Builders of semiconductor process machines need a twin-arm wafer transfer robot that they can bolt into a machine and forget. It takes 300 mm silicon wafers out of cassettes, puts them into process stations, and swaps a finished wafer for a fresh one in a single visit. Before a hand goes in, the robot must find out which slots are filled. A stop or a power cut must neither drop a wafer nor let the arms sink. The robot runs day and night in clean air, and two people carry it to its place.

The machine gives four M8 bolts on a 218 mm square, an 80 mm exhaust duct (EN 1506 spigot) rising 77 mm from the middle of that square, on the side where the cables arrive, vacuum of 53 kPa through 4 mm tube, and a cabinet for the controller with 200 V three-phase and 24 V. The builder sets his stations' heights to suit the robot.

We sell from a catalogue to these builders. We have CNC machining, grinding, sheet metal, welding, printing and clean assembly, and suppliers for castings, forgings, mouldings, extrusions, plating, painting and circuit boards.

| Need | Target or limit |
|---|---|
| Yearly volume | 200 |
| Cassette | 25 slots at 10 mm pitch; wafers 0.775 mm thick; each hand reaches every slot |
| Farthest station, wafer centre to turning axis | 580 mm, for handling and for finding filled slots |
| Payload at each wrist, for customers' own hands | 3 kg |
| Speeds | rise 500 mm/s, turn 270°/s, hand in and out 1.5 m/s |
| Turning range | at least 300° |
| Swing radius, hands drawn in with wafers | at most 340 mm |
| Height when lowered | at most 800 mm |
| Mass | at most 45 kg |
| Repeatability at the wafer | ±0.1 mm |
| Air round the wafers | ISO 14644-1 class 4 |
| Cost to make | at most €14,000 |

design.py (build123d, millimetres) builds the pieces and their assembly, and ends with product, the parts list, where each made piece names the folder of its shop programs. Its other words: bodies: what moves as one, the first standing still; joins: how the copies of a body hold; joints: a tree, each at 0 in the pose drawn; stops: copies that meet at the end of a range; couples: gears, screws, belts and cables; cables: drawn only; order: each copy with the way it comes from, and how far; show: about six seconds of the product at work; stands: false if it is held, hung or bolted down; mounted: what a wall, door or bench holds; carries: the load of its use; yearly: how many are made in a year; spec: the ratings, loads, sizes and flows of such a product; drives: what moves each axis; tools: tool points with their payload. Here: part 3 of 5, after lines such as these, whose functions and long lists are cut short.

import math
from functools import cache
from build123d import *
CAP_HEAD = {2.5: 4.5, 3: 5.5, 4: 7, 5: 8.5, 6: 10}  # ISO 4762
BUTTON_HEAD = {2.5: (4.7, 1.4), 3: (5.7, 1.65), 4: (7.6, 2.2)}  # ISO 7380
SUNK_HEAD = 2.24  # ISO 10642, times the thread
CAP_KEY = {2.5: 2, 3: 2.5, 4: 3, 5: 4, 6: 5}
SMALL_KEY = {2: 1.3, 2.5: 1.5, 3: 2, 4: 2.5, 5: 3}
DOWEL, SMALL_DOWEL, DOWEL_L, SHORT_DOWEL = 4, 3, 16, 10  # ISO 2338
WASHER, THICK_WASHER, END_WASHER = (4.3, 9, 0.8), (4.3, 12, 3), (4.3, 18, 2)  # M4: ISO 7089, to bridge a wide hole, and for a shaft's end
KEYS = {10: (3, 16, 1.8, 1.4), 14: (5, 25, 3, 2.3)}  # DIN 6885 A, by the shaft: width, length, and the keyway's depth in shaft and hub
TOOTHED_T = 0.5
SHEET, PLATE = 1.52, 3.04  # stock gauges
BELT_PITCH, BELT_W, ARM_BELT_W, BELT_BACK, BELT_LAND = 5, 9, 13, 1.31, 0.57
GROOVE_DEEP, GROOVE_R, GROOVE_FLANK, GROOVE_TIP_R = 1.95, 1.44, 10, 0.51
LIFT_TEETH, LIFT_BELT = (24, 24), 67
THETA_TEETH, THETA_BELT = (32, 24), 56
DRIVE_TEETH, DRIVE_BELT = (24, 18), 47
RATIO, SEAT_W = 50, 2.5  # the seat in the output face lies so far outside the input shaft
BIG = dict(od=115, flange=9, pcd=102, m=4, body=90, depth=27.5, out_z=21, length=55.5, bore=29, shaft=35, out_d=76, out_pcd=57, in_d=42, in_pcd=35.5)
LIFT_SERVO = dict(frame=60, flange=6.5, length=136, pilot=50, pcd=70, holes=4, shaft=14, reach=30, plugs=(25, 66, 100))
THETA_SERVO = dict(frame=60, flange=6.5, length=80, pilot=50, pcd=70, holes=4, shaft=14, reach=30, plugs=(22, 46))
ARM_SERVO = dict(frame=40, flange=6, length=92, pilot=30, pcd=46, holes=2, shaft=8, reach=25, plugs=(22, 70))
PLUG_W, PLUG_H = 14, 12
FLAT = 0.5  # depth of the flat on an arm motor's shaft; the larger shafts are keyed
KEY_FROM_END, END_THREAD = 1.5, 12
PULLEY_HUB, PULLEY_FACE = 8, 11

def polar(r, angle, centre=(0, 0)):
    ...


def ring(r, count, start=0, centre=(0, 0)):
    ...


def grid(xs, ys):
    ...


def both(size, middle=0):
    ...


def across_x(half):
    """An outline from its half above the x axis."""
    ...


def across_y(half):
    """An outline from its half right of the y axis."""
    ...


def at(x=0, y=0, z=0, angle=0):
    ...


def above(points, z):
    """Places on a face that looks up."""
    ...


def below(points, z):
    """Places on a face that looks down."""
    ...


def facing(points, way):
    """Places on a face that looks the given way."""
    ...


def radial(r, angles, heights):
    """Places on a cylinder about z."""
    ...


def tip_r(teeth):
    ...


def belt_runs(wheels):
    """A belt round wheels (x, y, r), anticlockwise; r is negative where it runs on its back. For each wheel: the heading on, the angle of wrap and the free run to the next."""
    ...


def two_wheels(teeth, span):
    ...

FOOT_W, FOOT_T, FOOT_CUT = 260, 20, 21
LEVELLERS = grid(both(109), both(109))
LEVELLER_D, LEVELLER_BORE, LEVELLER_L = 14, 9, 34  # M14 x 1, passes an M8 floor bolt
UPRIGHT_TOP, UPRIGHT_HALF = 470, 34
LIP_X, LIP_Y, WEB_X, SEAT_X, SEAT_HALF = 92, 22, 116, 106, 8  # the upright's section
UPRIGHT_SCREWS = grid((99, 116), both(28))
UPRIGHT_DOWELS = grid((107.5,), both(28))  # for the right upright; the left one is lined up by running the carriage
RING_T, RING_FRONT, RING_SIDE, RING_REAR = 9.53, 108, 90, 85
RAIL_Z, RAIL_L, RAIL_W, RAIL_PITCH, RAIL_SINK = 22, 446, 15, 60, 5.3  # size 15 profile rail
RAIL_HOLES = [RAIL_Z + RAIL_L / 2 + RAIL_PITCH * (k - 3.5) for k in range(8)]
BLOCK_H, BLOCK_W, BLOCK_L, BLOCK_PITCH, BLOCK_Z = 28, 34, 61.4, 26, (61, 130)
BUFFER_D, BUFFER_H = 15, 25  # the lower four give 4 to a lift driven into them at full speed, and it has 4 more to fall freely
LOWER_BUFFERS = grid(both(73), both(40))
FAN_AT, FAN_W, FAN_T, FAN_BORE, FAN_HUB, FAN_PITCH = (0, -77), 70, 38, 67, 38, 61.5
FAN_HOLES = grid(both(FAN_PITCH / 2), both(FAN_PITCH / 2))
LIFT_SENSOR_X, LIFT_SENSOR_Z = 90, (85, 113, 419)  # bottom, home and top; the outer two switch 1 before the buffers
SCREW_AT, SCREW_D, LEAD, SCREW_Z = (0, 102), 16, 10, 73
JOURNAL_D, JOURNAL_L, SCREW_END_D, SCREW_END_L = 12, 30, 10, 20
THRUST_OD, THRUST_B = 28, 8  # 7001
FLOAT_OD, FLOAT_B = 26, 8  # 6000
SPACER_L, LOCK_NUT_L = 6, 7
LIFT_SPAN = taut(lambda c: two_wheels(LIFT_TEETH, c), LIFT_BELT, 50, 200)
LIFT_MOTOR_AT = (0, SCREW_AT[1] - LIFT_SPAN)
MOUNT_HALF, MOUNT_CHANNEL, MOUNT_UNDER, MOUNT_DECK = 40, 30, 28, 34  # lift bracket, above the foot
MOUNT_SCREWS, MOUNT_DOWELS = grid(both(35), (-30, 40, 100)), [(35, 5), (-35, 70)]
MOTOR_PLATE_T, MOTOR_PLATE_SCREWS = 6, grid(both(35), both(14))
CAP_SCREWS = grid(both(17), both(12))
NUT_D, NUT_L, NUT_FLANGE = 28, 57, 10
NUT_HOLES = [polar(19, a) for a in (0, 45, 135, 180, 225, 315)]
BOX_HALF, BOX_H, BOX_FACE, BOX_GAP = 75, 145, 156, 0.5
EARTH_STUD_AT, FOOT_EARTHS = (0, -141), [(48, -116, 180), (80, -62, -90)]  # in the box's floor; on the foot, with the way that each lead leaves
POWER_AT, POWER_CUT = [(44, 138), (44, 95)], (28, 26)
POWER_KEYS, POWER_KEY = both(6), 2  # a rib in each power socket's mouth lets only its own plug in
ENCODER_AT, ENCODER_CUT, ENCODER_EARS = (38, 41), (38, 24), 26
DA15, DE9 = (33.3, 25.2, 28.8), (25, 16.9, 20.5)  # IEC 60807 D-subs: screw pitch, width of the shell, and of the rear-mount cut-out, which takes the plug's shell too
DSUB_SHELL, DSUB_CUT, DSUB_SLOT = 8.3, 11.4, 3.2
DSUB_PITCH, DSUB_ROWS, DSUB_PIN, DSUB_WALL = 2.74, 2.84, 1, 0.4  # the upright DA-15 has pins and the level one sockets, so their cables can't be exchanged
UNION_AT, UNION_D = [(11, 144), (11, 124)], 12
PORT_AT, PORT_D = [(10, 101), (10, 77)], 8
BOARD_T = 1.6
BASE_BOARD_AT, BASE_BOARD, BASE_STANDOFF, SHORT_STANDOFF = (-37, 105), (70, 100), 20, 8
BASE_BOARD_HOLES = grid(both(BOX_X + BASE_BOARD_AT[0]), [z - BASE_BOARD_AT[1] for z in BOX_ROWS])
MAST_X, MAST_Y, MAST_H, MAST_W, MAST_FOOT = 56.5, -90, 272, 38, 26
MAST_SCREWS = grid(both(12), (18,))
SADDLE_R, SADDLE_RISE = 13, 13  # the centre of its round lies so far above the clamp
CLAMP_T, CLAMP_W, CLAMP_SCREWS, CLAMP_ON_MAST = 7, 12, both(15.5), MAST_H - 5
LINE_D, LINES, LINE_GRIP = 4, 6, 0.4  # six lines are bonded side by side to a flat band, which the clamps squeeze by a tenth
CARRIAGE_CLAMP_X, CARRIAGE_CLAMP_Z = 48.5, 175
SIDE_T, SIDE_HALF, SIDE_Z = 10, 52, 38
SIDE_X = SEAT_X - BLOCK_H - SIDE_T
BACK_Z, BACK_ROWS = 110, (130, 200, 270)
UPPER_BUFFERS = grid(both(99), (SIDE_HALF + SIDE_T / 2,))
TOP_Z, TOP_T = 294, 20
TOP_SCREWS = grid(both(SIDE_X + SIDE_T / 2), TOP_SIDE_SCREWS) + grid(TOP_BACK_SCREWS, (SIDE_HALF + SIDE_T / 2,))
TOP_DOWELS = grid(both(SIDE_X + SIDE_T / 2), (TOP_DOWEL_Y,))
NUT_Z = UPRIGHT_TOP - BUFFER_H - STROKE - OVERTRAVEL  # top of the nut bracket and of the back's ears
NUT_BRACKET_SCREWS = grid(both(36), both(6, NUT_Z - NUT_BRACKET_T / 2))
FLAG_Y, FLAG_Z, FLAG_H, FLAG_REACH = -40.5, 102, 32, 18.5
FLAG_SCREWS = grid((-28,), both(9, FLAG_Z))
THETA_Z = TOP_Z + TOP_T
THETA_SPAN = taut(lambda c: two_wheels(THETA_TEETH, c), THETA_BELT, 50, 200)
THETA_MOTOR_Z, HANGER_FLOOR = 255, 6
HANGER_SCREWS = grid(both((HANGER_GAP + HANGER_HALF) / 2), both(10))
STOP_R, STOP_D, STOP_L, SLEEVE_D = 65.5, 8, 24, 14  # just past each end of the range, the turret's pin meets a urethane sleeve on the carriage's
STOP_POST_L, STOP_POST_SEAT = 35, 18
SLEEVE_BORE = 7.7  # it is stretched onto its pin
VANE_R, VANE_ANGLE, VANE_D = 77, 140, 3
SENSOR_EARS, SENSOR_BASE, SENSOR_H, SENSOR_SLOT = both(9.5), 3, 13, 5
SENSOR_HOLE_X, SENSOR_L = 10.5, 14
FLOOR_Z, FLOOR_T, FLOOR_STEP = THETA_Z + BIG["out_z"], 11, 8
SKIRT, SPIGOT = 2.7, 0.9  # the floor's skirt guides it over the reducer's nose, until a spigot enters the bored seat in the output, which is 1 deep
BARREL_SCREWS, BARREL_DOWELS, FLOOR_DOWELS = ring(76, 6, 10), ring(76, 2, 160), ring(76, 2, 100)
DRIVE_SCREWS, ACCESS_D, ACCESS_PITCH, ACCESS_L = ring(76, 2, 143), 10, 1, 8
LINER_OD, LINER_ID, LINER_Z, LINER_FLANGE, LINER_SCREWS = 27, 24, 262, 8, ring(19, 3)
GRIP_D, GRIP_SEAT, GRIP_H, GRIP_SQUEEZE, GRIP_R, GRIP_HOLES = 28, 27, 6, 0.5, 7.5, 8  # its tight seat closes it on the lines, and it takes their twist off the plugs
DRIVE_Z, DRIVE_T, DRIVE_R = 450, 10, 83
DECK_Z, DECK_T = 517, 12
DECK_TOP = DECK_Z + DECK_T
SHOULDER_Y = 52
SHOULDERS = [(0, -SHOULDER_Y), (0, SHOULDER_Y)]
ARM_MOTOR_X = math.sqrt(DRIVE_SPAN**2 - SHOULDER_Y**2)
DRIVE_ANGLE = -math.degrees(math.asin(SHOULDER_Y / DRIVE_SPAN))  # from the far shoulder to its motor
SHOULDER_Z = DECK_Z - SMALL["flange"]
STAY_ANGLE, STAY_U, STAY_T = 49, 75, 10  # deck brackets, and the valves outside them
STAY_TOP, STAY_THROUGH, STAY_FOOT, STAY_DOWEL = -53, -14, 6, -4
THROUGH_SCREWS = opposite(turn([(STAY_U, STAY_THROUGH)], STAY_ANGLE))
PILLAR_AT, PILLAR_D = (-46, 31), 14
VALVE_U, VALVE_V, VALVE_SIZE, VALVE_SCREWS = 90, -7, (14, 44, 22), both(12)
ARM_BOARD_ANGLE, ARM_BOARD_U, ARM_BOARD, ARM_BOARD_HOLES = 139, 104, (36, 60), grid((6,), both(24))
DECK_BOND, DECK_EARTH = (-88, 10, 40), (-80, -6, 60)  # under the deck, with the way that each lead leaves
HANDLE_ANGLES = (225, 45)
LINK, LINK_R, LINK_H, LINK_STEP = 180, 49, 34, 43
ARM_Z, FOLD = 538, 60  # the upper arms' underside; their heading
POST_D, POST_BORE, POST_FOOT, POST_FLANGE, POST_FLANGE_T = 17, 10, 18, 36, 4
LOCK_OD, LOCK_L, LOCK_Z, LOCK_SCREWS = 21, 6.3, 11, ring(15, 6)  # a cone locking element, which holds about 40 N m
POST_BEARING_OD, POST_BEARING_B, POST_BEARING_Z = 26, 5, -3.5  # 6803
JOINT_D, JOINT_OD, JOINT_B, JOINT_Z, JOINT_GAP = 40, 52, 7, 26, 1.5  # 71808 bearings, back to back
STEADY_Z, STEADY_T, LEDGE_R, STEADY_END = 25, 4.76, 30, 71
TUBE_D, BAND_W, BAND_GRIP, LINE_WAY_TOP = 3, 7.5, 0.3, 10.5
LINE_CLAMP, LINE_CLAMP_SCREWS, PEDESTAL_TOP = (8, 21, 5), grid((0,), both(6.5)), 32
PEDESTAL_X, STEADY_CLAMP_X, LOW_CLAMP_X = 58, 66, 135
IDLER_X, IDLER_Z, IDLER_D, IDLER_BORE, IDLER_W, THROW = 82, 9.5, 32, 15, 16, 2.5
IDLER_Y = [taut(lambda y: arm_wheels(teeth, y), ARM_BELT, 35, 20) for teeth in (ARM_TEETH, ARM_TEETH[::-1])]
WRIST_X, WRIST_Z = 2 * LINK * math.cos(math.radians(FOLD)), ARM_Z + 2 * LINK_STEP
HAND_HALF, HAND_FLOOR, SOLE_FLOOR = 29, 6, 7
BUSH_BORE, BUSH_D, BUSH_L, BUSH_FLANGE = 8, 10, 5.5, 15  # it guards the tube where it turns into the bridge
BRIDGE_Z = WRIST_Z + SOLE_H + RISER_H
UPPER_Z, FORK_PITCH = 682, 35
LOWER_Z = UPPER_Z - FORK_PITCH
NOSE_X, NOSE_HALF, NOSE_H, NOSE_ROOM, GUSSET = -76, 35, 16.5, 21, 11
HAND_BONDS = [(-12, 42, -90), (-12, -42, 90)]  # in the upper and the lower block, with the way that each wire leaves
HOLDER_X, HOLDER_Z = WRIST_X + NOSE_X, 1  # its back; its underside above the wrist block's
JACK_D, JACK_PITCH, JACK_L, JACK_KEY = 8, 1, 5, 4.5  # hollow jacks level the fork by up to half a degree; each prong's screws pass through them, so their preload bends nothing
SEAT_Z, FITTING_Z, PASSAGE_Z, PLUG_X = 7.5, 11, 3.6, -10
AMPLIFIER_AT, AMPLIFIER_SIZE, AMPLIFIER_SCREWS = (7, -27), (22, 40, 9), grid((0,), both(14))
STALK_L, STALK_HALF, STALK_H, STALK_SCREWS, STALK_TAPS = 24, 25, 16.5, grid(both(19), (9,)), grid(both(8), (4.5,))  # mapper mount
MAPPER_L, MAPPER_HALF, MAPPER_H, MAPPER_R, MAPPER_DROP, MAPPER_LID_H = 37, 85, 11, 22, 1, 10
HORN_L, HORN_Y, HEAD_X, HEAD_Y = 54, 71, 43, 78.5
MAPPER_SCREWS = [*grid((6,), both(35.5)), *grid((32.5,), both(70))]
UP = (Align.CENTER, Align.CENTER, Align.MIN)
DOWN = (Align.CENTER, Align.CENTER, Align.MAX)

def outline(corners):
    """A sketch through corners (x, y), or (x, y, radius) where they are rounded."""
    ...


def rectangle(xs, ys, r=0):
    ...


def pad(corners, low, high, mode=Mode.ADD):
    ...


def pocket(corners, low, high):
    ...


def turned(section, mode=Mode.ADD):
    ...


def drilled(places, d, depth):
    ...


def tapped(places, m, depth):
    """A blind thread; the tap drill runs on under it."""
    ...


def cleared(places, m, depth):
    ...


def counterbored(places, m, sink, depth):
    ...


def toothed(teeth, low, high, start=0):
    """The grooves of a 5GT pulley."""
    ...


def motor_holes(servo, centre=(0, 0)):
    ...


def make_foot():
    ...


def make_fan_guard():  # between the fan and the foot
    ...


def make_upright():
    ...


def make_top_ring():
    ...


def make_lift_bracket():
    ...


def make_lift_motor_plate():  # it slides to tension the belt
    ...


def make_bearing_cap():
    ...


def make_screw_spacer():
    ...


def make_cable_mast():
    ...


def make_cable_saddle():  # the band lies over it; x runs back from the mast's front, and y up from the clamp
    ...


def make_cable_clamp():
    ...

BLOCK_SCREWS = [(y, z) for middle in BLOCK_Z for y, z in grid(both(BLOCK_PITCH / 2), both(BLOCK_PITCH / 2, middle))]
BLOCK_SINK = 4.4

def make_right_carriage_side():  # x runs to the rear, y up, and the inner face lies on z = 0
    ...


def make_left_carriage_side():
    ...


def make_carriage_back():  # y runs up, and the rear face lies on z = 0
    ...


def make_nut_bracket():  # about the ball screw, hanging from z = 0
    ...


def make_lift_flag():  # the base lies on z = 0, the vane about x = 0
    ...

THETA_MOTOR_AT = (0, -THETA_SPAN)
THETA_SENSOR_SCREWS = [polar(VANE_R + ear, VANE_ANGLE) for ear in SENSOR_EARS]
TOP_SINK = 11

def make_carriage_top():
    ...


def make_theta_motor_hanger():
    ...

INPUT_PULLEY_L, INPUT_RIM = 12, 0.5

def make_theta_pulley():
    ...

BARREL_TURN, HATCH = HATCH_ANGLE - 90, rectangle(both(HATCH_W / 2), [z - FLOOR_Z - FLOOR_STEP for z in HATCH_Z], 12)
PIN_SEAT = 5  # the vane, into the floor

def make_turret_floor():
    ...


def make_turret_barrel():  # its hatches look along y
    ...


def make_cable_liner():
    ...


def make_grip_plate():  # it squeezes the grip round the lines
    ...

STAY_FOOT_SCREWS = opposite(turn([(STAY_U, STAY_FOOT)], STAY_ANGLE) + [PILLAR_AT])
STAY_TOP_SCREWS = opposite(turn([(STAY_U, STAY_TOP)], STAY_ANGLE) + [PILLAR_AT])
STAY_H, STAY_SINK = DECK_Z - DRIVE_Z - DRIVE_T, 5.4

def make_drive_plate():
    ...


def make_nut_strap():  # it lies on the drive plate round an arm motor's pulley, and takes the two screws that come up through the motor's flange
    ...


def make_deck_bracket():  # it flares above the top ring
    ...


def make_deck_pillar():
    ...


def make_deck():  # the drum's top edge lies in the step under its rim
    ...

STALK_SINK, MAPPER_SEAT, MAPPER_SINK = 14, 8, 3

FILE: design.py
def make_mapper_body():
    with BuildPart() as body:
        pad(across_x([(MAPPER_L, HORN_Y, 5), (HORN_L, HORN_Y, 2), (HORN_L, MAPPER_HALF, 2), (0, MAPPER_HALF, MAPPER_R)]), 0, MAPPER_H)
        for side in (1, -1):
            pocket(rectangle((11, MAPPER_L - 4), (16 * side, 63 * side), 7), 2.5, MAPPER_H)
        counterbored(facing([(MAPPER_L, y, z + MAPPER_DROP) for y, z in STALK_TAPS], (1, 0, 0)), 3, MAPPER_L - MAPPER_SEAT, MAPPER_L)
        tapped(above(MAPPER_SCREWS + grid((HEAD_X,), both(HEAD_Y)), MAPPER_H), 2.5, 6.5)
    return body.part


def make_mapper_lid():
    with BuildPart() as lid:
        pad(across_x([(MAPPER_L, MAPPER_HALF), (0, MAPPER_HALF, MAPPER_R)]), 0, MAPPER_LID_H)
        chamfer(lid.edges().group_by(Axis.Z)[-1], 0.5)
        pocket(across_x([(28, HEAD_Y - 3.5), (MAPPER_L + 1, HEAD_Y - 3.5), (MAPPER_L + 1, HEAD_Y + 3.5), (11, HEAD_Y + 3.5, 15), (11, 4), (-1, 4)]), 0, 7)  # for the fibres
        counterbored(above(MAPPER_SCREWS, MAPPER_LID_H), 2.5, MAPPER_SINK, MAPPER_LID_H)
    return lid.part


def board(size, holes):
    with BuildPart() as bare:
        pad(rectangle(both(size[0] / 2), both(size[1] / 2)), 0, BOARD_T)
        drilled(above(holes, BOARD_T), 3.2, BOARD_T)
    return bare.part


def make_base_board():
    return board(BASE_BOARD, BASE_BOARD_HOLES)


def make_arm_board():
    return board(ARM_BOARD, ARM_BOARD_HOLES)


# ---------------------------------------------------------------- standard parts
def hexagon(across, low, high, mode=Mode.ADD):
    with BuildSketch(Plane.XY.offset(low)) as flats:
        RegularPolygon(across / 2, 6, major_radius=False)
    extrude(flats.sketch, high - low, mode=mode)


def shank(m, length):
    return [(0, -length), (m / 2, -length, 0.12 * m)]


@cache
def cap_screw(m, length):  # ISO 4762
    with BuildPart() as screw:
        turned([*shank(m, length), (m / 2, 0), (CAP_HEAD[m] / 2, 0), (CAP_HEAD[m] / 2, m, 0.08 * m), (0, m)])
        hexagon(CAP_KEY[m], 0.45 * m, m, Mode.SUBTRACT)
    return screw.part


@cache
def sunk_screw(m, length):  # ISO 10642
    with BuildPart() as screw:
        turned([*shank(m, length), (m / 2, (1 - SUNK_HEAD) * m / 2), (SUNK_HEAD * m / 2, 0), (0, 0)])
        hexagon(SMALL_KEY[m], -0.44 * m, 0, Mode.SUBTRACT)
    return screw.part


@cache
def button_screw(m, length):  # ISO 7380
    d, high = BUTTON_HEAD[m]
    with BuildPart() as screw:
        turned([*shank(m, length), (m / 2, 0), (d / 2, 0), (d / 2, 0.15 * high), (0.4 * d, 0.6 * high), (0.22 * d, high), (0, high)])
        hexagon(SMALL_KEY[m], 0.3 * high, high, Mode.SUBTRACT)
    return screw.part


def earthing_screw(length):  # an M3 button head with a captive toothed washer, which bites through paint
    with BuildPart() as screw:
        with Locations((0, 0, TOOTHED_T)):
            add(button_screw(3, length))
        Cylinder(3, TOOTHED_T, align=UP)
    return screw.part


@cache
def set_screw(m, length):  # ISO 4026
    with BuildPart() as screw:
        turned([*shank(m, length), (m / 2, 0), (0, 0)])
        hexagon(m / 2, -min(0.39 * length, 3), 0, Mode.SUBTRACT)
    return screw.part


@cache
def dowel(d, length):  # ISO 2338 and ISO 8734
    with BuildPart() as pin:
        turned([(0, 0), (d / 2, 0, 0.1 * d), (d / 2, length, 0.1 * d), (0, length)])
    return pin.part


@cache
def thin_nut(m, across, high):
    with BuildPart() as nut:
        turned([(m / 2, 0), (0.58 * across, 0, 0.07 * across), (0.58 * across, high, 0.07 * across), (m / 2, high)])
        hexagon(across, 0, high, Mode.INTERSECT)
    return nut.part


@cache
def race(bore, outer, width):
    with BuildPart() as bearing_ring:
        turned([(bore / 2, 0, 0.2), (outer / 2, 0, 0.2), (outer / 2, width, 0.2), (bore / 2, width, 0.2)])
    return bearing_ring.part


JOINT_BALLS, JOINT_BALL, JOINT_PITCH = 28, 3, 46


@cache
def joint_race(bore, outer):
    with BuildPart() as bearing_ring:
        add(race(bore, outer, JOINT_B))
        with Locations((0, 0, JOINT_B / 2)):
            Torus(JOINT_PITCH / 2, 0.52 * JOINT_BALL, mode=Mode.SUBTRACT)
    return bearing_ring.part


def make_joint_balls():
    with BuildPart() as balls:
        turned([(JOINT_PITCH / 2 + r, z) for r, z in ((-0.5, 2.9), (0.5, 2.9), (0.5, 5.3), (-0.5, 5.3))])  # the cage
        with Locations((0, 0, JOINT_B / 2)):
            with PolarLocations(JOINT_PITCH / 2, JOINT_BALLS):
                Sphere(JOINT_BALL / 2)
    return balls.part


@cache
def sleeve(bore, outer, length):
    with BuildPart() as plain:
        Cylinder(outer / 2, length, align=UP)
        drilled(above([(0, 0)], length), bore, length)
    return plain.part


TOOTHED_WASHER, FLANGE_NUT_H = (4.3, 8, TOOTHED_T), 4.6
TERMINAL_T, TERMINAL_L, BARREL_D = 0.75, 17, 3.3


def make_flange_nut():
    with BuildPart() as nut:
        add(thin_nut(4, 7, FLANGE_NUT_H))
        turned([(2, 0), (5, 0), (5, 0.8), (3.5, 1.5), (2, 1.5)])
    return nut.part


def make_clinch_stud():
    with BuildPart() as stud:
        turned([(0, 0), (2, 0), (2, 10, 0.48), (0, 10)])
    return stud.part


def make_ring_terminal():  # the wire leaves along +x
    with BuildPart() as terminal:
        add(sleeve(4.3, 8, TERMINAL_T))
        pad(rectangle((3, 6.8), both(1.4)), 0, TERMINAL_T)
        with Locations(*facing([(6.2, 0, BARREL_D / 2)], (1, 0, 0))):
            add(sleeve(BARREL_D - 2 * TERMINAL_T, BARREL_D, 4.8))  # the barrel
    return terminal.part


def make_terminal_sleeve():
    with BuildPart() as cover:
        with Locations(*facing([(7, 0, BARREL_D / 2)], (1, 0, 0))):
            add(sleeve(BARREL_D + 0.06, 4.3, TERMINAL_L - 7))
    return cover.part


def make_cable_grip():
    high = GRIP_H + GRIP_SQUEEZE
    with BuildPart() as grip:
        Cylinder(GRIP_D / 2, high, align=UP)
        drilled(above(ring(GRIP_R, GRIP_HOLES, 180 / GRIP_HOLES), high), LINE_D, high)
        drilled(above([(0, 0)], high), 2.4, high)  # for the earth lead
    return grip.part


def make_locking_element():
    with BuildPart() as element:
        add(race(POST_D, LOCK_OD, LOCK_L))
        Box(LOCK_OD, 0.5, LOCK_L, align=(Align.MIN, Align.CENTER, Align.MIN), mode=Mode.SUBTRACT)
    return element.part


def make_tube_bush():  # its flange seats on z = 0
    with BuildPart() as bush:
        turned([(BUSH_BORE / 2, 1, 0.3), (BUSH_FLANGE / 2, 1, 0.12), (BUSH_FLANGE / 2, 0), (BUSH_D / 2, 0), (BUSH_D / 2, 1.8 - BUSH_L), (BUSH_D / 2 - 0.46, 1 - BUSH_L), (BUSH_BORE / 2, 1 - BUSH_L)])
    return bush.part


def make_o_ring():
    with BuildPart() as seal:
        Torus(2.5, 0.5)
    return seal.part


def make_circlip():  # DIN 471, 10 x 1
    with BuildPart() as clip:
        with BuildSketch():
            with Locations((0, 0.36)):
                Circle(6.24)
            with Locations((0, -5.3)):
                Rectangle(8.4, 4)
            Circle(4.8, mode=Mode.SUBTRACT)
            Rectangle(2.4, 12, align=(Align.CENTER, Align.MAX), mode=Mode.SUBTRACT)
            with Locations((-2.7, -6), (2.7, -6)):
                Circle(0.75, mode=Mode.SUBTRACT)
        extrude(amount=1)
    return clip.part


def standoff(length, stud=0):
    with BuildPart() as post:
        hexagon(5.5, 0, length)
        drilled(above([(0, 0)], length), 3, 6 if stud else length)
        if stud:
            Cylinder(1.5, stud, align=DOWN)
    return post.part


def make_levelling_screw():
    with BuildPart() as screw:
        turned([(LEVELLER_BORE / 2, 0), (LEVELLER_D / 2, 0, 0.6), (LEVELLER_D / 2, LEVELLER_L, 0.6), (LEVELLER_BORE / 2, LEVELLER_L)])
        hexagon(10, LEVELLER_L - 6, LEVELLER_L, Mode.SUBTRACT)
    return screw.part


def make_fork_jack():
    with BuildPart() as jack:
        turned([(0, 0), (JACK_D / 2, 0, 0.5), (JACK_D / 2, JACK_L, 0.5), (0, JACK_L)])
        hexagon(JACK_KEY, 0, JACK_L, Mode.SUBTRACT)
    return jack.part


def make_buffer():
    with BuildPart() as buffer:
        turned([*shank(4, 8), (2, 0), (BUFFER_D / 2, 0), (BUFFER_D / 2, BUFFER_H, 1), (0, BUFFER_H)])
    return buffer.part


# ---------------------------------------------------------------- drive units
def rail_section(play):
    w, n = RAIL_W / 2 + play, 5.5 + play
    return across_y([(w, -play), (w, 6.8), (n, 8.7), (n, 10.2), (w, 12), (w, 14.2 + play), (w - 0.8, RAIL_W + play)])


def make_rail():  # it lies on y = 0 and runs along z
    with BuildPart() as rail:
        pad(rail_section(0), 0, RAIL_L)
        holes = facing([(0, RAIL_W, z - RAIL_Z) for z in RAIL_HOLES], (0, 1, 0))
        cleared(holes, 4, RAIL_W)
        drilled(holes, 7.5, RAIL_SINK)
    return rail.part


BLOCK_TAPS = grid(both(BLOCK_PITCH / 2), both(BLOCK_PITCH / 2))


def make_rail_block():
    with BuildPart() as block:
        pad(rectangle(both(BLOCK_W / 2), (4.3, BLOCK_H)), -19.7, 19.7)
        pad(rectangle(both(BLOCK_W / 2 - 0.5), (4.3, BLOCK_H - 1.2)), *both(BLOCK_L / 2))  # the end caps
        pocket(rail_section(0.15), *both(BLOCK_L / 2))
        drilled(facing([(x, BLOCK_H, z) for x, z in BLOCK_TAPS], (0, 1, 0)), 4, 5)
    return block.part


SCREW_L = UPRIGHT_TOP - SCREW_Z
LOCK_NUT_Z = -2 * THRUST_B - SPACER_L - LOCK_NUT_L


@cache
def parallel_key(shaft):  # DIN 6885 A, lying on z = 0
    wide, long, *_ = KEYS[shaft]
    with BuildPart() as key:
        with BuildSketch():
            SlotOverall(long, wide)
        extrude(amount=wide)
    return key.part


def key_seat(shaft, end, way):
    """Where a key lies on the +x side of a shaft; the shaft's end is at that height, and looks up (1) or down (-1)."""
    _, long, deep, _ = KEYS[shaft]
    return Plane((shaft / 2 - deep, 0, end - way * (KEY_FROM_END + long / 2)), x_dir=(0, 0, 1), z_dir=(1, 0, 0)).location


def keyed_end(shaft, end, way):
    """A closed keyway, and the thread for the end screw."""
    with Locations(key_seat(shaft, end, way)):
        add(parallel_key(shaft), mode=Mode.SUBTRACT)
    drilled((above if way > 0 else below)([(0, 0)], end), 4, END_THREAD)


SCREW_END = -JOURNAL_L - SCREW_END_L


def make_ball_screw():  # its shoulder lies on z = 0
    end, journal, clip = SCREW_END_D / 2, JOURNAL_D / 2, SCREW_L + FLOAT_B
    with BuildPart() as screw:
        turned([(0, SCREW_END), (end, SCREW_END, 0.5), (end, -JOURNAL_L), (journal, -JOURNAL_L, 0.5), (journal, 0), (SCREW_D / 2, 0, 0.5), (SCREW_D / 2, SCREW_L, 0.8), (end, SCREW_L), (end, clip), (4.8, clip), (4.8, clip + 1.1), (end, clip + 1.1), (end, clip + 3, 0.5), (0, clip + 3)])
        keyed_end(SCREW_END_D, SCREW_END, -1)
    return screw.part


def make_ball_nut():  # its flange seats on z = 0
    with BuildPart() as nut:
        Cylinder(24, NUT_FLANGE, align=UP)
        Box(48, 40, NUT_FLANGE, align=UP, mode=Mode.INTERSECT)
        turned([(0, NUT_FLANGE - NUT_L), (NUT_D / 2, NUT_FLANGE - NUT_L, 0.8), (NUT_D / 2, 0), (0, 0)])
        drilled(above([(0, 0)], NUT_FLANGE), SCREW_D, NUT_L)
        cleared(above(NUT_HOLES, NUT_FLANGE), 5, NUT_FLANGE)
    return nut.part


def make_lock_nut():
    with BuildPart() as nut:
        turned([(JOURNAL_D / 2, 0), (10.5, 0, 0.5), (10.5, LOCK_NUT_L, 1.5), (JOURNAL_D / 2, LOCK_NUT_L)])
        with PolarLocations(10.5, 4):
            Box(4, 3, 3 * LOCK_NUT_L, mode=Mode.SUBTRACT)
    return nut.part


def reducer_housing(u):  # its flange seats on z = 0, and the output looks up
    body, bore, room = u["body"] / 2, u["shaft"] / 2 + 0.45, u["out_d"] / 2 + 0.45
    with BuildPart() as case:
        turned([(bore, -u["depth"]), (body, -u["depth"], 0.8), (body, 0), (u["od"] / 2, 0), (u["od"] / 2, u["flange"]), (body, u["flange"]), (body, u["out_z"] - 1, 0.8), (room, u["out_z"] - 1), (room, 2), (bore, 2)])
        drilled(above(ring(u["pcd"] / 2, 12), u["flange"]), u["m"] + 0.5, u["flange"])
    return case.part


def reducer_output(u):
    bore, top = u["shaft"] / 2, u["out_z"]
    with BuildPart() as disc:
        turned([(bore + 0.45, 2.3), (u["out_d"] / 2, 2.3, 0.5), (u["out_d"] / 2, top, 0.2), (bore + SEAT_W, top), (bore + SEAT_W, top - 1), (bore + 0.45, top - 1)])
        drilled(above(ring(u["out_pcd"] / 2, 12), top), u["m"], 1.5 * u["m"])
    return disc.part


def input_end(u):
    return u["out_z"] + 1 - u["length"]


def reducer_input(u):
    low, neck = input_end(u), -u["depth"] - 0.4
    with BuildPart() as shaft:
        turned([(u["bore"] / 2, low), (u["in_d"] / 2 - 0.01, low), (u["in_d"] / 2 - 0.01, neck), (u["shaft"] / 2, neck), (u["shaft"] / 2, u["out_z"] + 1, 0.5), (u["bore"] / 2, u["out_z"] + 1)])
        drilled(below(ring(u["in_pcd"] / 2, 6), low), 3, 4.5)
    return shaft.part


def servo_case(s):  # its flange lies on z = 0, the shaft points up, and the plugs stand on the side toward +y
    half = s["frame"] / 2
    side = (s["pcd"] / 2 - 3.7) * math.sqrt(2) - half  # the corners are cut away for a screw's head, or to keep a nut from turning
    with BuildPart() as case:
        pad(rectangle(both(half), both(half), 3), -s["flange"], 0)
        pad(across_x([(half, side), (side, half), (-side, half), (-half, side)]), -s["length"], 0)
        Cylinder(s["pilot"] / 2, 2.5, align=UP)
        with Locations(*[(0, half + PLUG_H / 2, -behind) for behind in s["plugs"]]):
            Box(PLUG_W, PLUG_H, PLUG_H)
        drilled(above([(0, 0)], 2.5), s["shaft"] + 0.1, 20.1)
        cleared(above(motor_holes(s), 0), 4, s["flange"])
    return case.part


def servo_shaft(s):
    r = s["shaft"] / 2
    with BuildPart() as shaft:
        turned([(0, -17.5), (r, -17.5), (r, s["reach"], 0.5), (0, s["reach"])])
        if s["shaft"] in KEYS:
            keyed_end(s["shaft"], s["reach"], 1)
        else:
            pocket(rectangle((r - FLAT, r + 1), both(r)), 4, s["reach"])
    return shaft.part


PULLEY_L = PULLEY_HUB + PULLEY_FACE + 2
BELT_ON_PULLEY = PULLEY_L - 1 - PULLEY_FACE / 2 - BELT_W / 2


def hub_r(teeth):
    return round(0.73 * tip_r(teeth))


def screw_seat(bore):
    """How far from a pulley's axis its set screw bears on the key, or on the flat."""
    return bore / 2 + KEYS[bore][0] - KEYS[bore][2] if bore in KEYS else bore / 2 - FLAT


@cache
def motor_pulley(teeth, bore, flanges=2):
    tip, flange, low = tip_r(teeth), round(tip_r(teeth)) + 2, PULLEY_HUB + 1
    end = [(tip, PULLEY_L - 1), (flange, PULLEY_L - 1), (flange, PULLEY_L)] if flanges == 2 else [(tip, PULLEY_L, 0.5)]
    with BuildPart() as pulley:
        turned([(bore / 2, 0), (hub_r(teeth), 0), (hub_r(teeth), PULLEY_HUB), (flange, PULLEY_HUB), (flange, low), (tip, low), *end, (bore / 2, PULLEY_L)])
        toothed(teeth, low, end[0][1])
        drilled(radial(hub_r(teeth), (0,), (PULLEY_HUB / 2,)), 4, hub_r(teeth))
        if bore in KEYS:
            pocket(rectangle((0, bore / 2 + KEYS[bore][3]), both(KEYS[bore][0] / 2)), 0, PULLEY_L)
    return pulley.part


def belt(wheels, teeth, width=BELT_W):
    """A toothed belt round two pulleys on the x axis, and its idlers if it has any."""
    runs = belt_runs(wheels)

    def point(s, out, along=0):
        """The point s along the pitch line, from where it meets the first pulley; from there outward, and straight on."""
        s %= sum(r * wrap + run for (_, _, r), (_, wrap, run) in zip(wheels, runs))
        for (x, y, r), (on, wrap, run) in zip(wheels, runs):
            if s <= r * wrap + run + 1e-9:
                heading, ahead = on + (s / r if s < r * wrap else wrap), max(s - r * wrap, 0) + along
                return x + (r + out) * math.sin(heading) + ahead * math.cos(heading), y - (r + out) * math.cos(heading) + ahead * math.sin(heading)
            s -= r * wrap + run

    starts = [sum(r * wrap + run for (_, _, r), (_, wrap, run) in zip(wheels[:k], runs)) for k in range(len(wheels))]
    middle = wheels[0][2] * ((1.5 * math.pi - runs[0][0]) % math.tau)
    flank = [polar(GROOVE_R - 0.01, a, (0, GROOVE_DEEP - GROOVE_R)) for a in (72, 42, GROOVE_FLANK)]  # along the belt, and under its land
    flank.append((flank[-1][0] + flank[-1][1] * math.tan(math.radians(GROOVE_FLANK)), 0))
    tooth = [(-u, depth) for u, depth in reversed(flank)] + flank
    with BuildPart() as band:
        with BuildSketch():
            with BuildLine():
                for start, (_, _, r), (_, wrap, run) in zip(starts, wheels, runs):
                    ThreePointArc(*[point(start + f * r * wrap, BELT_BACK) for f in (0, 0.5, 1)])
                    Line(point(start + r * wrap, BELT_BACK), point(start + r * wrap + run, BELT_BACK))
            make_face()
            Polygon(*[point(middle + k * BELT_PITCH, -BELT_LAND - depth, u) for k in range(teeth) for u, depth in tooth], align=None, mode=Mode.SUBTRACT)
        extrude(amount=width)
    return band.part


def make_fan_frame():
    with BuildPart() as frame:
        pad(rectangle(both(FAN_W / 2), both(FAN_W / 2), 4), 0, FAN_T)
        drilled(above([(0, 0)], FAN_T), FAN_BORE, FAN_T)
        Cylinder(FAN_HUB / 2, 3, align=UP)
        with PolarLocations((FAN_HUB + FAN_BORE) / 4, 3, -90):  # struts
            Box(16, 3.8, 3, align=UP)
        drilled(above(FAN_HOLES, FAN_T), 4.3, FAN_T)
    return frame.part


def make_fan_rotor():
    with BuildPart() as rotor:
        with Locations((0, 0, 20)):
            with Locations(*[at(angle=360 * k / 5) * Location((25, 0, 0), (50, 0, 0)) for k in range(5)]):
                Box(20, 30, 1.5)
            Cylinder(FAN_BORE / 2 - 0.8, 33, mode=Mode.INTERSECT)
            Cylinder(FAN_HUB / 2, 33.2)
    return rotor.part


# ---------------------------------------------------------------- sensors, valves and connectors
def make_side_sensor():  # the vane enters from -x
    with BuildPart() as sensor:
        pad(rectangle((0, SENSOR_L), both(6)), 0, SENSOR_H)
        pad(rectangle((7, SENSOR_L), both(13)), 0, SENSOR_BASE)
        pocket(rectangle((0, 8), both(6)), 4, 4 + SENSOR_SLOT)
        drilled(above(grid((SENSOR_HOLE_X,), SENSOR_EARS), SENSOR_BASE), 3.2, SENSOR_BASE)
    return sensor.part


def make_upright_sensor():  # the vane enters from above
    with BuildPart() as sensor:
        pad(rectangle(both(13), both(4)), 0, SENSOR_BASE)
        pad(rectangle(both(6.5), both(4)), SENSOR_BASE, SENSOR_H)
        pocket(rectangle(both(SENSOR_SLOT / 2), both(4)), 4, SENSOR_H)
        drilled(above(grid(SENSOR_EARS, (0,)), SENSOR_BASE), 3.2, SENSOR_BASE)
    return sensor.part


VALVE_PORTS, VALVE_PORT_Z = both(3.5), -18


def make_vacuum_valve():  # it hangs from z = 0
    wide, long, high = VALVE_SIZE
    with BuildPart() as valve:
        Box(wide, long, high, align=DOWN)
        drilled(above(grid((0,), VALVE_SCREWS), 0), 3, 6)
        for x, d in zip(VALVE_PORTS, (LINE_D, TUBE_D)):
            drilled(facing([(x, long / 2, VALVE_PORT_Z)], (0, 1, 0)), d + 0.2, 12)
    return valve.part


FITTING_L = 16.7


def make_push_in_fitting():
    with BuildPart() as fitting:
        turned([(0, -4), (2.5, -4, 0.5), (2.5, 0), (4.9, 0), (4.9, 14.5, 0.6), (2.95, 14.5), (2.95, 15.6), (4, 15.6), (4, FITTING_L), (0, FITTING_L)])
        hexagon(10, 0, 4)
        drilled(above([(0, 0)], FITTING_L), TUBE_D + 0.2, 15)
        drilled(above([(0, 0)], FITTING_L), 2.5, FITTING_L + 4)
    return fitting.part


def make_fibre_amplifier():
    with BuildPart() as amplifier:
        Box(*AMPLIFIER_SIZE, align=UP)
        drilled(above(AMPLIFIER_SCREWS, AMPLIFIER_SIZE[2]), 3.2, AMPLIFIER_SIZE[2])
        drilled(above(AMPLIFIER_SCREWS, AMPLIFIER_SIZE[2]), 6, 3.5)
    return amplifier.part


HEAD_H = 6


def make_beam_head():  # about its screw
    with BuildPart() as head:
        pad(rectangle((-5, 12), both(3.5), 1), 0, HEAD_H)
        drilled(above([(0, 0)], HEAD_H), 2.7, HEAD_H)
        drilled(facing([(9, 3.5, HEAD_H / 2)], (0, 1, 0)), 3, 0.5)  # the lens
    return head.part


SOCKET_BACK = 14


def power_socket(key):  # the panel's face lies on z = 0
    wide, high = POWER_CUT[0] / 2 - 0.15, POWER_CUT[1] / 2 - 0.3
    with BuildPart() as socket:
        pad(rectangle(both(19), both(15)), 0, 2)
        pad(rectangle(both(15), both(15)), 2, 12)
        pocket(rectangle(both(13.5), both(13.5)), 10, 12)
        pad(rectangle(both(POWER_KEY / 2, key), (13.5 - POWER_KEY, 13.5)), 10, 12)
        pad(rectangle(both(wide - 2.5), both(high)), -SOCKET_BACK, 0)
        for side in (1, -1):  # latches
            latch = [(wide - 3, -SOCKET_BACK), (wide - 1, -SOCKET_BACK), (wide + 0.6, -SHEET - 0.05), (wide, -SHEET - 0.05), (wide, -0.2), (wide - 1, -0.2), (wide - 1, -SHEET - 1), (wide - 2.1, 2 - SOCKET_BACK), (wide - 3, 2 - SOCKET_BACK)]
            extrude(Plane.XZ * outline([(side * x, z) for x, z in latch]), 3, both=True)
    return socket.part


def make_encoder_socket():  # it is screwed on from behind the panel
    wide, high = ENCODER_CUT[0] / 2 - 0.2, ENCODER_CUT[1] / 2 - 0.2
    with BuildPart() as socket:
        pad(rectangle(both(wide + 2), both(high + 1.5), 2), -SHEET - 4, -SHEET)
        pad(rectangle(both(ENCODER_EARS + 4), both(5), 2), -SHEET - 4, -SHEET)
        pad(rectangle(both(wide), both(high), 0.5), -SOCKET_BACK, 12)
        pocket(rectangle(both(wide - 1.5), both(high - 1.5)), 3, 12)
        with Locations((0, 0, 3)):
            with GridLocations(4.2, 5.5, 8, 3):
                Box(1, 1, 7, align=UP)
        drilled(above(grid(both(ENCODER_EARS), (0,)), -SHEET), 3, 4)
    return socket.part


DSUB_BACK = 9


def dsub_shell(wide, wall=0):
    return across_y([(wide / 2 - 1.4 + wall, -DSUB_SHELL / 2 - wall, 2 + wall), (wide / 2 + wall, DSUB_SHELL / 2 + wall, 2 + wall)])


def dsub(size):  # it is screwed on from behind the panel
    pitch, wide, _ = size
    with BuildPart() as socket:
        pad(rectangle(both(pitch / 2 + 3), both(6.25), 1), -SHEET - 4, -SHEET)
        pad(dsub_shell(wide), -DSUB_BACK, 4.5)
        pocket(across_y([(wide / 2 - 2.2, 1 - DSUB_SHELL / 2, 1), (wide / 2 - 1.2, DSUB_SHELL / 2 - 1, 1)]), 3.5, 4.5)
        drilled(above(grid(both(pitch / 2), (0,)), -SHEET), 3, 4)
    return socket.part


def make_male_dsub():  # IEC 60807 DA-15 with pins
    with BuildPart() as male:
        add(dsub(DA15))
        pad(dsub_shell(DA15[1], DSUB_WALL), -SHEET, 4.5)
        pocket(dsub_shell(DA15[1]), -SHEET, 4.5)
        for y, count in zip(both(DSUB_ROWS / 2), (7, 8)):
            with Locations((0, y, -SHEET)):
                with GridLocations(DSUB_PITCH, 0, count, 1):
                    Cylinder(DSUB_PIN / 2, 5, align=UP)
    return male.part


def make_jack_screw():
    with BuildPart() as screw:
        hexagon(4.75, 0, 4.5)
        Cylinder(1.5, 5, align=DOWN)
        drilled(above([(0, 0)], 4.5), 2.8, 4)
    return screw.part


UNION_BACK, PORT_BACK = 16, 9


def make_vacuum_union():
    with BuildPart() as union:
        turned([(0, -UNION_BACK), (UNION_D / 2, -UNION_BACK, 0.6), (UNION_D / 2, 8), (4, 8), (4, 10), (0, 10)])
        hexagon(14, 0, 4)
        drilled(above([(0, 0)], 10), LINE_D + 0.2, UNION_BACK + 10)
    return union.part


def make_battery_socket():
    with BuildPart() as socket:
        pad(rectangle(both(7), both(5), 1), 0, 5)
        pocket(rectangle(both(5.5), both(3.5)), 1.5, 5)
        Cylinder(PORT_D / 2, PORT_BACK, align=DOWN)
    return socket.part


# ---------------------------------------------------------------- where the pieces stand
SIDES = [at(), at(angle=180)]  # right and left; on the turret, far and near
PANEL = Plane.XZ.offset(BOX_FACE).location  # x to the right, y up, z outward
FAN = at(*FAN_AT, FOOT_T + SHEET)
SCREW = at(*SCREW_AT, SCREW_Z)
MOTOR_PLATE = at(*LIFT_MOTOR_AT, FOOT_T + MOUNT_DECK)
LIFT_MOTOR = MOTOR_PLATE * at(z=MOTOR_PLATE_T) * Rot(180, 0, 0)
THETA = at(z=THETA_Z)
THETA_MOTOR = at(*THETA_MOTOR_AT, THETA_MOTOR_Z)
NEAR_FAR = SIDES[::-1]
ARM_MOTOR = at(ARM_MOTOR_X, 0, DRIVE_Z)
ARM_MOTORS = [side * ARM_MOTOR for side in NEAR_FAR]
REDUCERS = [at(*shoulder, SHOULDER_Z) for shoulder in SHOULDERS]
INPUTS = [side * at(0, SHOULDER_Y, SHOULDER_Z, DRIVE_ANGLE) for side in NEAR_FAR]
POSTS = [side * at(0, SHOULDER_Y, ARM_Z) for side in NEAR_FAR]
STAYS = [side * at(angle=STAY_ANGLE) for side in NEAR_FAR]
ARM_BOARDS = [side * at(angle=ARM_BOARD_ANGLE) * at(ARM_BOARD_U, 0, DECK_Z - SHORT_STANDOFF) * Rot(180, 0, 0) for side in NEAR_FAR]
HANDLES = [at(z=DECK_TOP, angle=a) for a in HANDLE_ANGLES]
UPPER_ARMS = [at(*shoulder, ARM_Z, way * FOLD) for shoulder, way in zip(SHOULDERS, (-1, 1))]
FOREARMS = [arm * at(LINK, 0, LINK_STEP, -2 * way * FOLD) for arm, way in zip(UPPER_ARMS, (-1, 1))]
WRISTS = [at(WRIST_X, y, WRIST_Z) for _, y in SHOULDERS]
LINKS = UPPER_ARMS + FOREARMS
TIPS = [place * at(LINK) for place in LINKS]
SHAFTS = [place * at(z=-LINK_STEP) for place in FOREARMS + WRISTS]
IDLERS = [place * at(IDLER_X, y) for k, place in enumerate(LINKS) for y in both(IDLER_Y[k // 2])]
STEADIES = [place * at(z=STEADY_Z) for place in FOREARMS]
POST_BEARINGS = [post * at(z=POST_BEARING_Z) for post in POSTS] + STEADIES
LINE_CLAMPS = [place * at(x, 0, z) for place, top in zip(LINKS, 2 * [(PEDESTAL_X, PEDESTAL_TOP)] + 2 * [(STEADY_CLAMP_X, STEADY_Z + STEADY_T)]) for x, z in (top, (LOW_CLAMP_X, PLATE))]
BRIDGE = at(WRIST_X, -SHOULDER_Y, BRIDGE_Z)
BLOCKS = [at(WRIST_X, 0, z) for z in (UPPER_Z, LOWER_Z)]
HOLDERS = [block * at(NOSE_X, 0, HOLDER_Z) for block in BLOCKS]
BLADES = [at(z=z + HOLDER_Z + SEAT_Z) for z in (UPPER_Z, LOWER_Z)]
STALK = BLOCKS[1] * at(HAND_HALF)
MAPPER = STALK * at(STALK_L, 0, -MAPPER_DROP)
RAILS = [side * at(SEAT_X, 0, 0, 90) for side in SIDES]
CARRIAGE_SIDES = [Plane.YZ.offset(x).location * at(0, SIDE_Z) for x in (SIDE_X, -SIDE_X)]
BACK = Plane.XZ.offset(-SIDE_HALF - SIDE_T).location * at(0, BACK_Z)
FLAG = Plane((-SIDE_X - SIDE_T, FLAG_Y, FLAG_Z), x_dir=(0, 1, 0), z_dir=(-1, 0, 0)).location
LIFT_SENSORS = [Plane((-LIFT_SENSOR_X, -UPRIGHT_HALF, z), x_dir=(-1, 0, 0), z_dir=(0, -1, 0)).location for z in LIFT_SENSOR_Z]
MASTS = above(grid(both(MAST_X), (MAST_Y,)), FOOT_T)
CLAMP_Y, CLAMP_Z = MAST_Y + 2 * SADDLE_R, FOOT_T + CLAMP_ON_MAST
MAST_CLAMPS = [Plane((x, CLAMP_Y, CLAMP_Z), x_dir=(1, 0, 0), z_dir=(0, 1, 0)).location for x in both(MAST_X)]
CARRIAGE_CLAMPS = [Plane.XZ.offset(-SIDE_HALF).location * at(x, CARRIAGE_CLAMP_Z) for x in both(CARRIAGE_CLAMP_X)]
LINER_TOP = FLOOR_Z + FLOOR_T + LINER_FLANGE
# the pulleys on the ball screw and on the four motors, each with its teeth in the belt's, and their bores
SCREW_PULLEY = at(*SCREW_AT, SCREW_Z - JOURNAL_L - PULLEY_L, 90)

LIFT_ROTOR = LIFT_MOTOR * at(angle=180 / LIFT_TEETH[1])
ARM_ROTORS = [motor * at(angle=DRIVE_ANGLE + 180 / DRIVE_TEETH[1]) for motor in ARM_MOTORS]
WIDE_PULLEYS = [LIFT_ROTOR * at(z=LIFT_MOTOR.position.Z - SCREW_PULLEY.position.Z - 2 * BELT_ON_PULLEY - BELT_W), THETA_MOTOR * at(z=THETA_Z + input_end(BIG) - INPUT_PULLEY_L - PULLEY_HUB - THETA_MOTOR_Z - 0.5)]
NARROW_PULLEYS = [rotor * at(z=ARM_SERVO["reach"] - PULLEY_L - 0.5) for rotor in ARM_ROTORS]
PULLEY_BORES = [(SCREW_PULLEY, SCREW_END_D), *[(p, LIFT_SERVO["shaft"]) for p in WIDE_PULLEYS], *[(p, ARM_SERVO["shaft"]) for p in NARROW_PULLEYS]]
PULLEY_SCREW_L = 6
# the brake holds the lift through its two pulleys: each is keyed, has its set screw on the key, and is kept on its shaft by a washer and an end screw
LIFT_ENDS = [SCREW_PULLEY * Rot(180, 0, 0), WIDE_PULLEYS[0] * at(z=PULLEY_L)]
# the ring terminals, each on a toothed washer
FOOT_TAGS, BOX_TAG = [at(x, y, FOOT_T, a) for x, y, a in FOOT_EARTHS], at(*EARTH_STUD_AT, FOOT_T + SHEET, 90)
DECK_TAGS = [side * at(x, y, DECK_Z, a) * Rot(180, 0, 0) for side, (x, y, a) in zip([*NEAR_FAR, NEAR_FAR[0]], [DECK_BOND, DECK_BOND, DECK_EARTH])]
HAND_TAGS = [block * at(x, y, HAND_FLOOR, a) for block, (x, y, a) in zip(BLOCKS, HAND_BONDS)]
EARTHS = [*FOOT_TAGS, *DECK_TAGS, *HAND_TAGS, BOX_TAG]
MOTOR_WASHERS = [MOTOR_PLATE * p for p in above(MOTOR_PLATE_SCREWS, MOTOR_PLATE_T)]


def put(frames, places, piece):
    """A copy at each place in each frame."""
    return [frame * place * piece for frame in frames for place in places]


WORLD = [at()]

if __name__ == "__main__":
    assembly = Compound(children=[
        at() * make_foot(),  # Foot-1
        *put(WORLD, above(LEVELLERS, 0), make_levelling_screw()),  # Levelling screw
        *put(WORLD, above(LEVELLERS, FOOT_T), thin_nut(LEVELLER_D, 21, 7)),  # Levelling nut
        *put(WORLD, above(UPRIGHT_DOWELS + MOUNT_DOWELS, FOOT_T - DOWEL_L / 2), dowel(DOWEL, DOWEL_L)),  # Foot dowel
        *put(SIDES, [at(z=FOOT_T)], make_upright()),  # Upright
        *put(SIDES, below(UPRIGHT_SCREWS, 7), cap_screw(6, 25)),  # Upright screw
        *put(RAILS, [at(z=RAIL_Z)], make_rail()),  # Rail
        *put(RAILS, facing([(0, RAIL_W - RAIL_SINK, z) for z in RAIL_HOLES], (0, 1, 0)), cap_screw(4, 20)),  # Rail screw
        *put(RAILS, [at(z=z) for z in BLOCK_Z], make_rail_block()),  # Rail block
        at(z=UPRIGHT_TOP) * make_top_ring(),  # Top ring-1
        *put(SIDES, above(UPRIGHT_SCREWS, UPRIGHT_TOP + RING_T), cap_screw(6, 20)),  # Ring screw
        *put(WORLD, above(LOWER_BUFFERS, FOOT_T) + below(UPPER_BUFFERS, UPRIGHT_TOP), make_buffer()),  # Buffer
        *put(LIFT_SENSORS, WORLD, make_side_sensor()),  # Lift sensor
        *put(LIFT_SENSORS, above(grid((SENSOR_HOLE_X,), SENSOR_EARS), SENSOR_BASE), cap_screw(3, 8)),  # Lift sensor screw
        at(*FAN_AT, FOOT_T) * make_fan_guard(),  # Fan guard-1
        FAN * make_fan_frame(),  # Fan frame-1
        FAN * make_fan_rotor(),  # Fan rotor-1
        *put([FAN], above(FAN_HOLES, FAN_T), cap_screw(4, 50)),  # Fan screw
        *put(MASTS, WORLD, make_cable_mast()),  # Cable mast
        *put(MASTS, above(MAST_SCREWS, PLATE), cap_screw(4, 12)),  # Mast screw
        *put(MASTS, [Plane.YZ.location * at(0, CLAMP_ON_MAST)], make_cable_saddle()),  # Cable saddle
        *put(MAST_CLAMPS + CARRIAGE_CLAMPS, WORLD, make_cable_clamp()),  # Cable clamp
        *put(MAST_CLAMPS, above(grid(CLAMP_SCREWS, (0,)), CLAMP_T), cap_screw(3, 35)),  # Saddle screw
        *put(CARRIAGE_CLAMPS, above(grid(CLAMP_SCREWS, (0,)), CLAMP_T), cap_screw(3, 10)),  # Cable clamp screw

        at(z=FOOT_T) * make_lift_bracket(),  # Lift bracket-1
        *put(WORLD, below(MOUNT_SCREWS, 6), cap_screw(5, 25)),  # Lift bracket screw
        *put([SCREW], above([(0, 0)], -THRUST_B) + above([(0, 0)], -2 * THRUST_B), race(17.1, THRUST_OD, THRUST_B)),  # Thrust bearing outer ring
        *put([SCREW], above([(0, 0)], -THRUST_B) + above([(0, 0)], -2 * THRUST_B), race(JOURNAL_D, 17.1, THRUST_B)),  # Thrust bearing inner ring
        SCREW * make_bearing_cap(),  # Bearing cap-1
        *put([SCREW], above(CAP_SCREWS, PLATE), cap_screw(4, 10)),  # Bearing cap screw
        SCREW * at(angle=90) * make_ball_screw(),  # Ball screw-1
        at(*SCREW_AT, NUT_Z) * make_ball_nut(),  # Ball nut-1
        SCREW * at(z=-2 * THRUST_B - SPACER_L) * make_screw_spacer(),  # Screw spacer-1
        SCREW * at(z=LOCK_NUT_Z) * make_lock_nut(),  # Lock nut-1
        at(*SCREW_AT, UPRIGHT_TOP) * race(15.1, FLOAT_OD, FLOAT_B),  # Top bearing outer ring-1
        at(*SCREW_AT, UPRIGHT_TOP) * race(SCREW_END_D, 15.1, FLOAT_B),  # Top bearing inner ring-1
        at(*SCREW_AT, UPRIGHT_TOP + FLOAT_B) * make_circlip(),  # Circlip-1
        LIFT_MOTOR * servo_case(LIFT_SERVO),  # Lift motor-1
        LIFT_ROTOR * servo_shaft(LIFT_SERVO),  # Lift motor shaft-1
        MOTOR_PLATE * make_lift_motor_plate(),  # Lift motor plate-1
        *put([LIFT_MOTOR], below(motor_holes(LIFT_SERVO), -LIFT_SERVO["flange"]), cap_screw(4, 12)),  # Lift motor screw
        *put(MOTOR_WASHERS, WORLD, sleeve(*WASHER)),  # Motor washer
        *put(MOTOR_WASHERS, [at(z=WASHER[2])], cap_screw(4, 12)),  # Motor plate screw
        SCREW_PULLEY * motor_pulley(LIFT_TEETH[0], SCREW_END_D),  # Screw pulley-1
        *put(WIDE_PULLEYS, WORLD, motor_pulley(LIFT_TEETH[1], LIFT_SERVO["shaft"])),  # Motor pulley
        *put(NARROW_PULLEYS, WORLD, motor_pulley(DRIVE_TEETH[1], ARM_SERVO["shaft"], 1)),  # Arm motor pulley
        SCREW * at(angle=90) * key_seat(SCREW_END_D, SCREW_END, -1) * parallel_key(SCREW_END_D),  # Screw key-1
        *put([LIFT_ROTOR, THETA_MOTOR], [key_seat(LIFT_SERVO["shaft"], LIFT_SERVO["reach"], 1)], parallel_key(LIFT_SERVO["shaft"])),  # Motor key
        *put(LIFT_ENDS, WORLD, sleeve(*END_WASHER)),  # End washer
        *put(LIFT_ENDS, [at(z=END_WASHER[2])], button_screw(4, 12)),  # End screw
        *[pulley * radial(screw_seat(bore) + PULLEY_SCREW_L, (0,), (PULLEY_HUB / 2,))[0] * set_screw(4, PULLEY_SCREW_L) for pulley, bore in PULLEY_BORES],  # Pulley set screw
        SCREW_PULLEY * at(z=BELT_ON_PULLEY, angle=180) * belt(two_wheels(LIFT_TEETH, LIFT_SPAN), LIFT_BELT),  # Lift belt-1

        CARRIAGE_SIDES[0] * make_right_carriage_side(),  # Right carriage side-1
        CARRIAGE_SIDES[1] * make_left_carriage_side(),  # Left carriage side-1
        *put(SIDES, facing([(SIDE_X + BLOCK_SINK, y, z) for y, z in BLOCK_SCREWS], (-1, 0, 0)), cap_screw(4, 10)),  # Block screw
        FLAG * make_lift_flag(),  # Lift flag-1
        *put([FLAG], above([(y - FLAG_Y, z - FLAG_Z) for y, z in FLAG_SCREWS], SHEET), cap_screw(3, 8)),  # Flag screw
        BACK * make_carriage_back(),  # Carriage back-1
        *put([BACK], below(grid(both(SIDE_X + SIDE_T / 2), [z - BACK_Z for z in BACK_ROWS]), 0), cap_screw(5, 20)),  # Back screw
        at(*SCREW_AT, NUT_Z) * make_nut_bracket(),  # Nut bracket-1
        *put([BACK], above([(x, z - BACK_Z) for x, z in NUT_BRACKET_SCREWS], SIDE_T - 5.4), cap_screw(5, 16)),  # Nut bracket screw
        *put([at(*SCREW_AT)], above(NUT_HOLES, NUT_Z + NUT_FLANGE), cap_screw(5, 20)),  # Ball nut screw
        at(z=TOP_Z) * make_carriage_top(),  # Carriage top-1
        *put(WORLD, above(TOP_DOWELS, TOP_Z - DOWEL_L / 2), dowel(DOWEL, DOWEL_L)),  # Carriage dowel
        *put(WORLD, above(TOP_SCREWS, THETA_Z - TOP_SINK), cap_screw(5, 20)),  # Carriage top screw
        THETA * reducer_housing(BIG),  # Theta reducer housing-1
        THETA * reducer_output(BIG),  # Theta reducer output-1
        THETA * reducer_input(BIG),  # Theta reducer input-1
        *put([THETA], above(ring(BIG["pcd"] / 2, 12), BIG["flange"]), cap_screw(4, 20)),  # Theta reducer screw
        THETA * at(z=input_end(BIG)) * make_theta_pulley(),  # Theta pulley-1
        *put([THETA], below(ring(BIG["in_pcd"] / 2, 6), input_end(BIG) - INPUT_PULLEY_L), button_screw(3, 16)),  # Theta pulley screw
        THETA_MOTOR * make_theta_motor_hanger(),  # Theta motor hanger-1
        *put([at(*THETA_MOTOR_AT)], above(HANGER_SCREWS, THETA_Z), cap_screw(5, 30)),  # Hanger screw
        THETA_MOTOR * servo_case(THETA_SERVO),  # Theta motor-1
        THETA_MOTOR * servo_shaft(THETA_SERVO),  # Theta motor shaft-1
        *put([THETA_MOTOR], below(motor_holes(THETA_SERVO), -THETA_SERVO["flange"]), cap_screw(4, 20)),  # Theta motor screw
        *put([THETA_MOTOR], above(motor_holes(THETA_SERVO), HANGER_FLOOR), make_flange_nut()),  # Theta motor nut
        THETA * at(z=input_end(BIG) - INPUT_PULLEY_L + 1.5, angle=-90) * belt(two_wheels(THETA_TEETH, THETA_SPAN), THETA_BELT),  # Theta belt-1
        THETA * at(STOP_R, 0, -STOP_POST_SEAT) * dowel(STOP_D, STOP_POST_L),  # Stop post-1
        THETA * at(STOP_R) * sleeve(SLEEVE_BORE, SLEEVE_D, STOP_POST_L - STOP_POST_SEAT),  # Stop sleeve-1
        at(-STOP_R, 0, FLOOR_Z + FLOOR_T - STOP_L) * dowel(STOP_D, STOP_L),  # Stop pin-1
        THETA * at(*polar(VANE_R, VANE_ANGLE), 0, VANE_ANGLE) * make_upright_sensor(),  # Theta sensor-1
        *put([THETA], above(THETA_SENSOR_SCREWS, SENSOR_BASE), cap_screw(3, 8)),  # Theta sensor screw

        at(z=FLOOR_Z) * make_turret_floor(),  # Turret floor-1
        at(*polar(VANE_R, VANE_ANGLE), FLOOR_Z + PIN_SEAT - 20) * dowel(VANE_D, 20),  # Vane pin-1
        *put(WORLD, above(ring(BIG["out_pcd"] / 2, 12), FLOOR_Z + FLOOR_T), cap_screw(4, 16)),  # Turret screw
        at(z=FLOOR_Z + FLOOR_STEP, angle=BARREL_TURN) * make_turret_barrel(),  # Turret barrel-1
        *put(WORLD, below(BARREL_SCREWS, FLOOR_Z - SKIRT), sunk_screw(3, 20)),  # Barrel screw
        *put(WORLD, above(BARREL_DOWELS, DRIVE_Z - DOWEL_L / 2) + above(FLOOR_DOWELS, FLOOR_Z + FLOOR_STEP - DOWEL_L / 2), dowel(DOWEL, DOWEL_L)),  # Barrel dowel
        at(z=FLOOR_Z + FLOOR_T) * make_cable_liner(),  # Cable liner-1
        at(z=LINER_TOP - GRIP_H) * make_cable_grip(),  # Cable grip-1
        at(z=LINER_TOP) * make_grip_plate(),  # Grip plate-1
        *put(WORLD, above(LINER_SCREWS, LINER_TOP + SHEET), button_screw(3, 16)),  # Liner screw
        at(z=DRIVE_Z) * make_drive_plate(),  # Drive plate-1
        *put(WORLD, above(DRIVE_SCREWS, DRIVE_Z + DRIVE_T), cap_screw(5, 25)),  # Drive plate screw
        *put(STAYS, [Plane.YZ.offset(STAY_U).location * at(0, DRIVE_Z + DRIVE_T)], make_deck_bracket()),  # Deck bracket
        *put(STAYS, [at(STAY_U, STAY_DOWEL, z - DOWEL_L / 2) for z in (DRIVE_Z + DRIVE_T, DECK_Z)], dowel(DOWEL, DOWEL_L)),  # Deck dowel
        *put(NEAR_FAR, above([PILLAR_AT], DRIVE_Z + DRIVE_T), make_deck_pillar()),  # Deck pillar
        *put(WORLD, below(STAY_FOOT_SCREWS, DRIVE_Z + STAY_SINK), cap_screw(5, 16)),  # Pillar screw
        *put(ARM_MOTORS, WORLD, servo_case(ARM_SERVO)),  # Arm motor
        *put(ARM_ROTORS, WORLD, servo_shaft(ARM_SERVO)),  # Arm motor shaft
        *put(ARM_MOTORS, below(motor_holes(ARM_SERVO), -ARM_SERVO["flange"]), cap_screw(4, 20)),  # Arm motor screw
        *put(ARM_MOTORS, [at(z=DRIVE_T)], make_nut_strap()),  # Nut strap
        at(z=DECK_Z) * make_deck(),  # Deck-1
        *put(WORLD, above(STAY_TOP_SCREWS, DECK_TOP - STAY_SINK), cap_screw(5, 16)),  # Deck screw
        *put(WORLD, above(THROUGH_SCREWS, DECK_TOP - STAY_SINK), cap_screw(5, 90)),  # Through screw
        *put(WORLD, above(DRIVE_SCREWS, DECK_TOP), set_screw(ACCESS_D, ACCESS_L)),  # Access plug
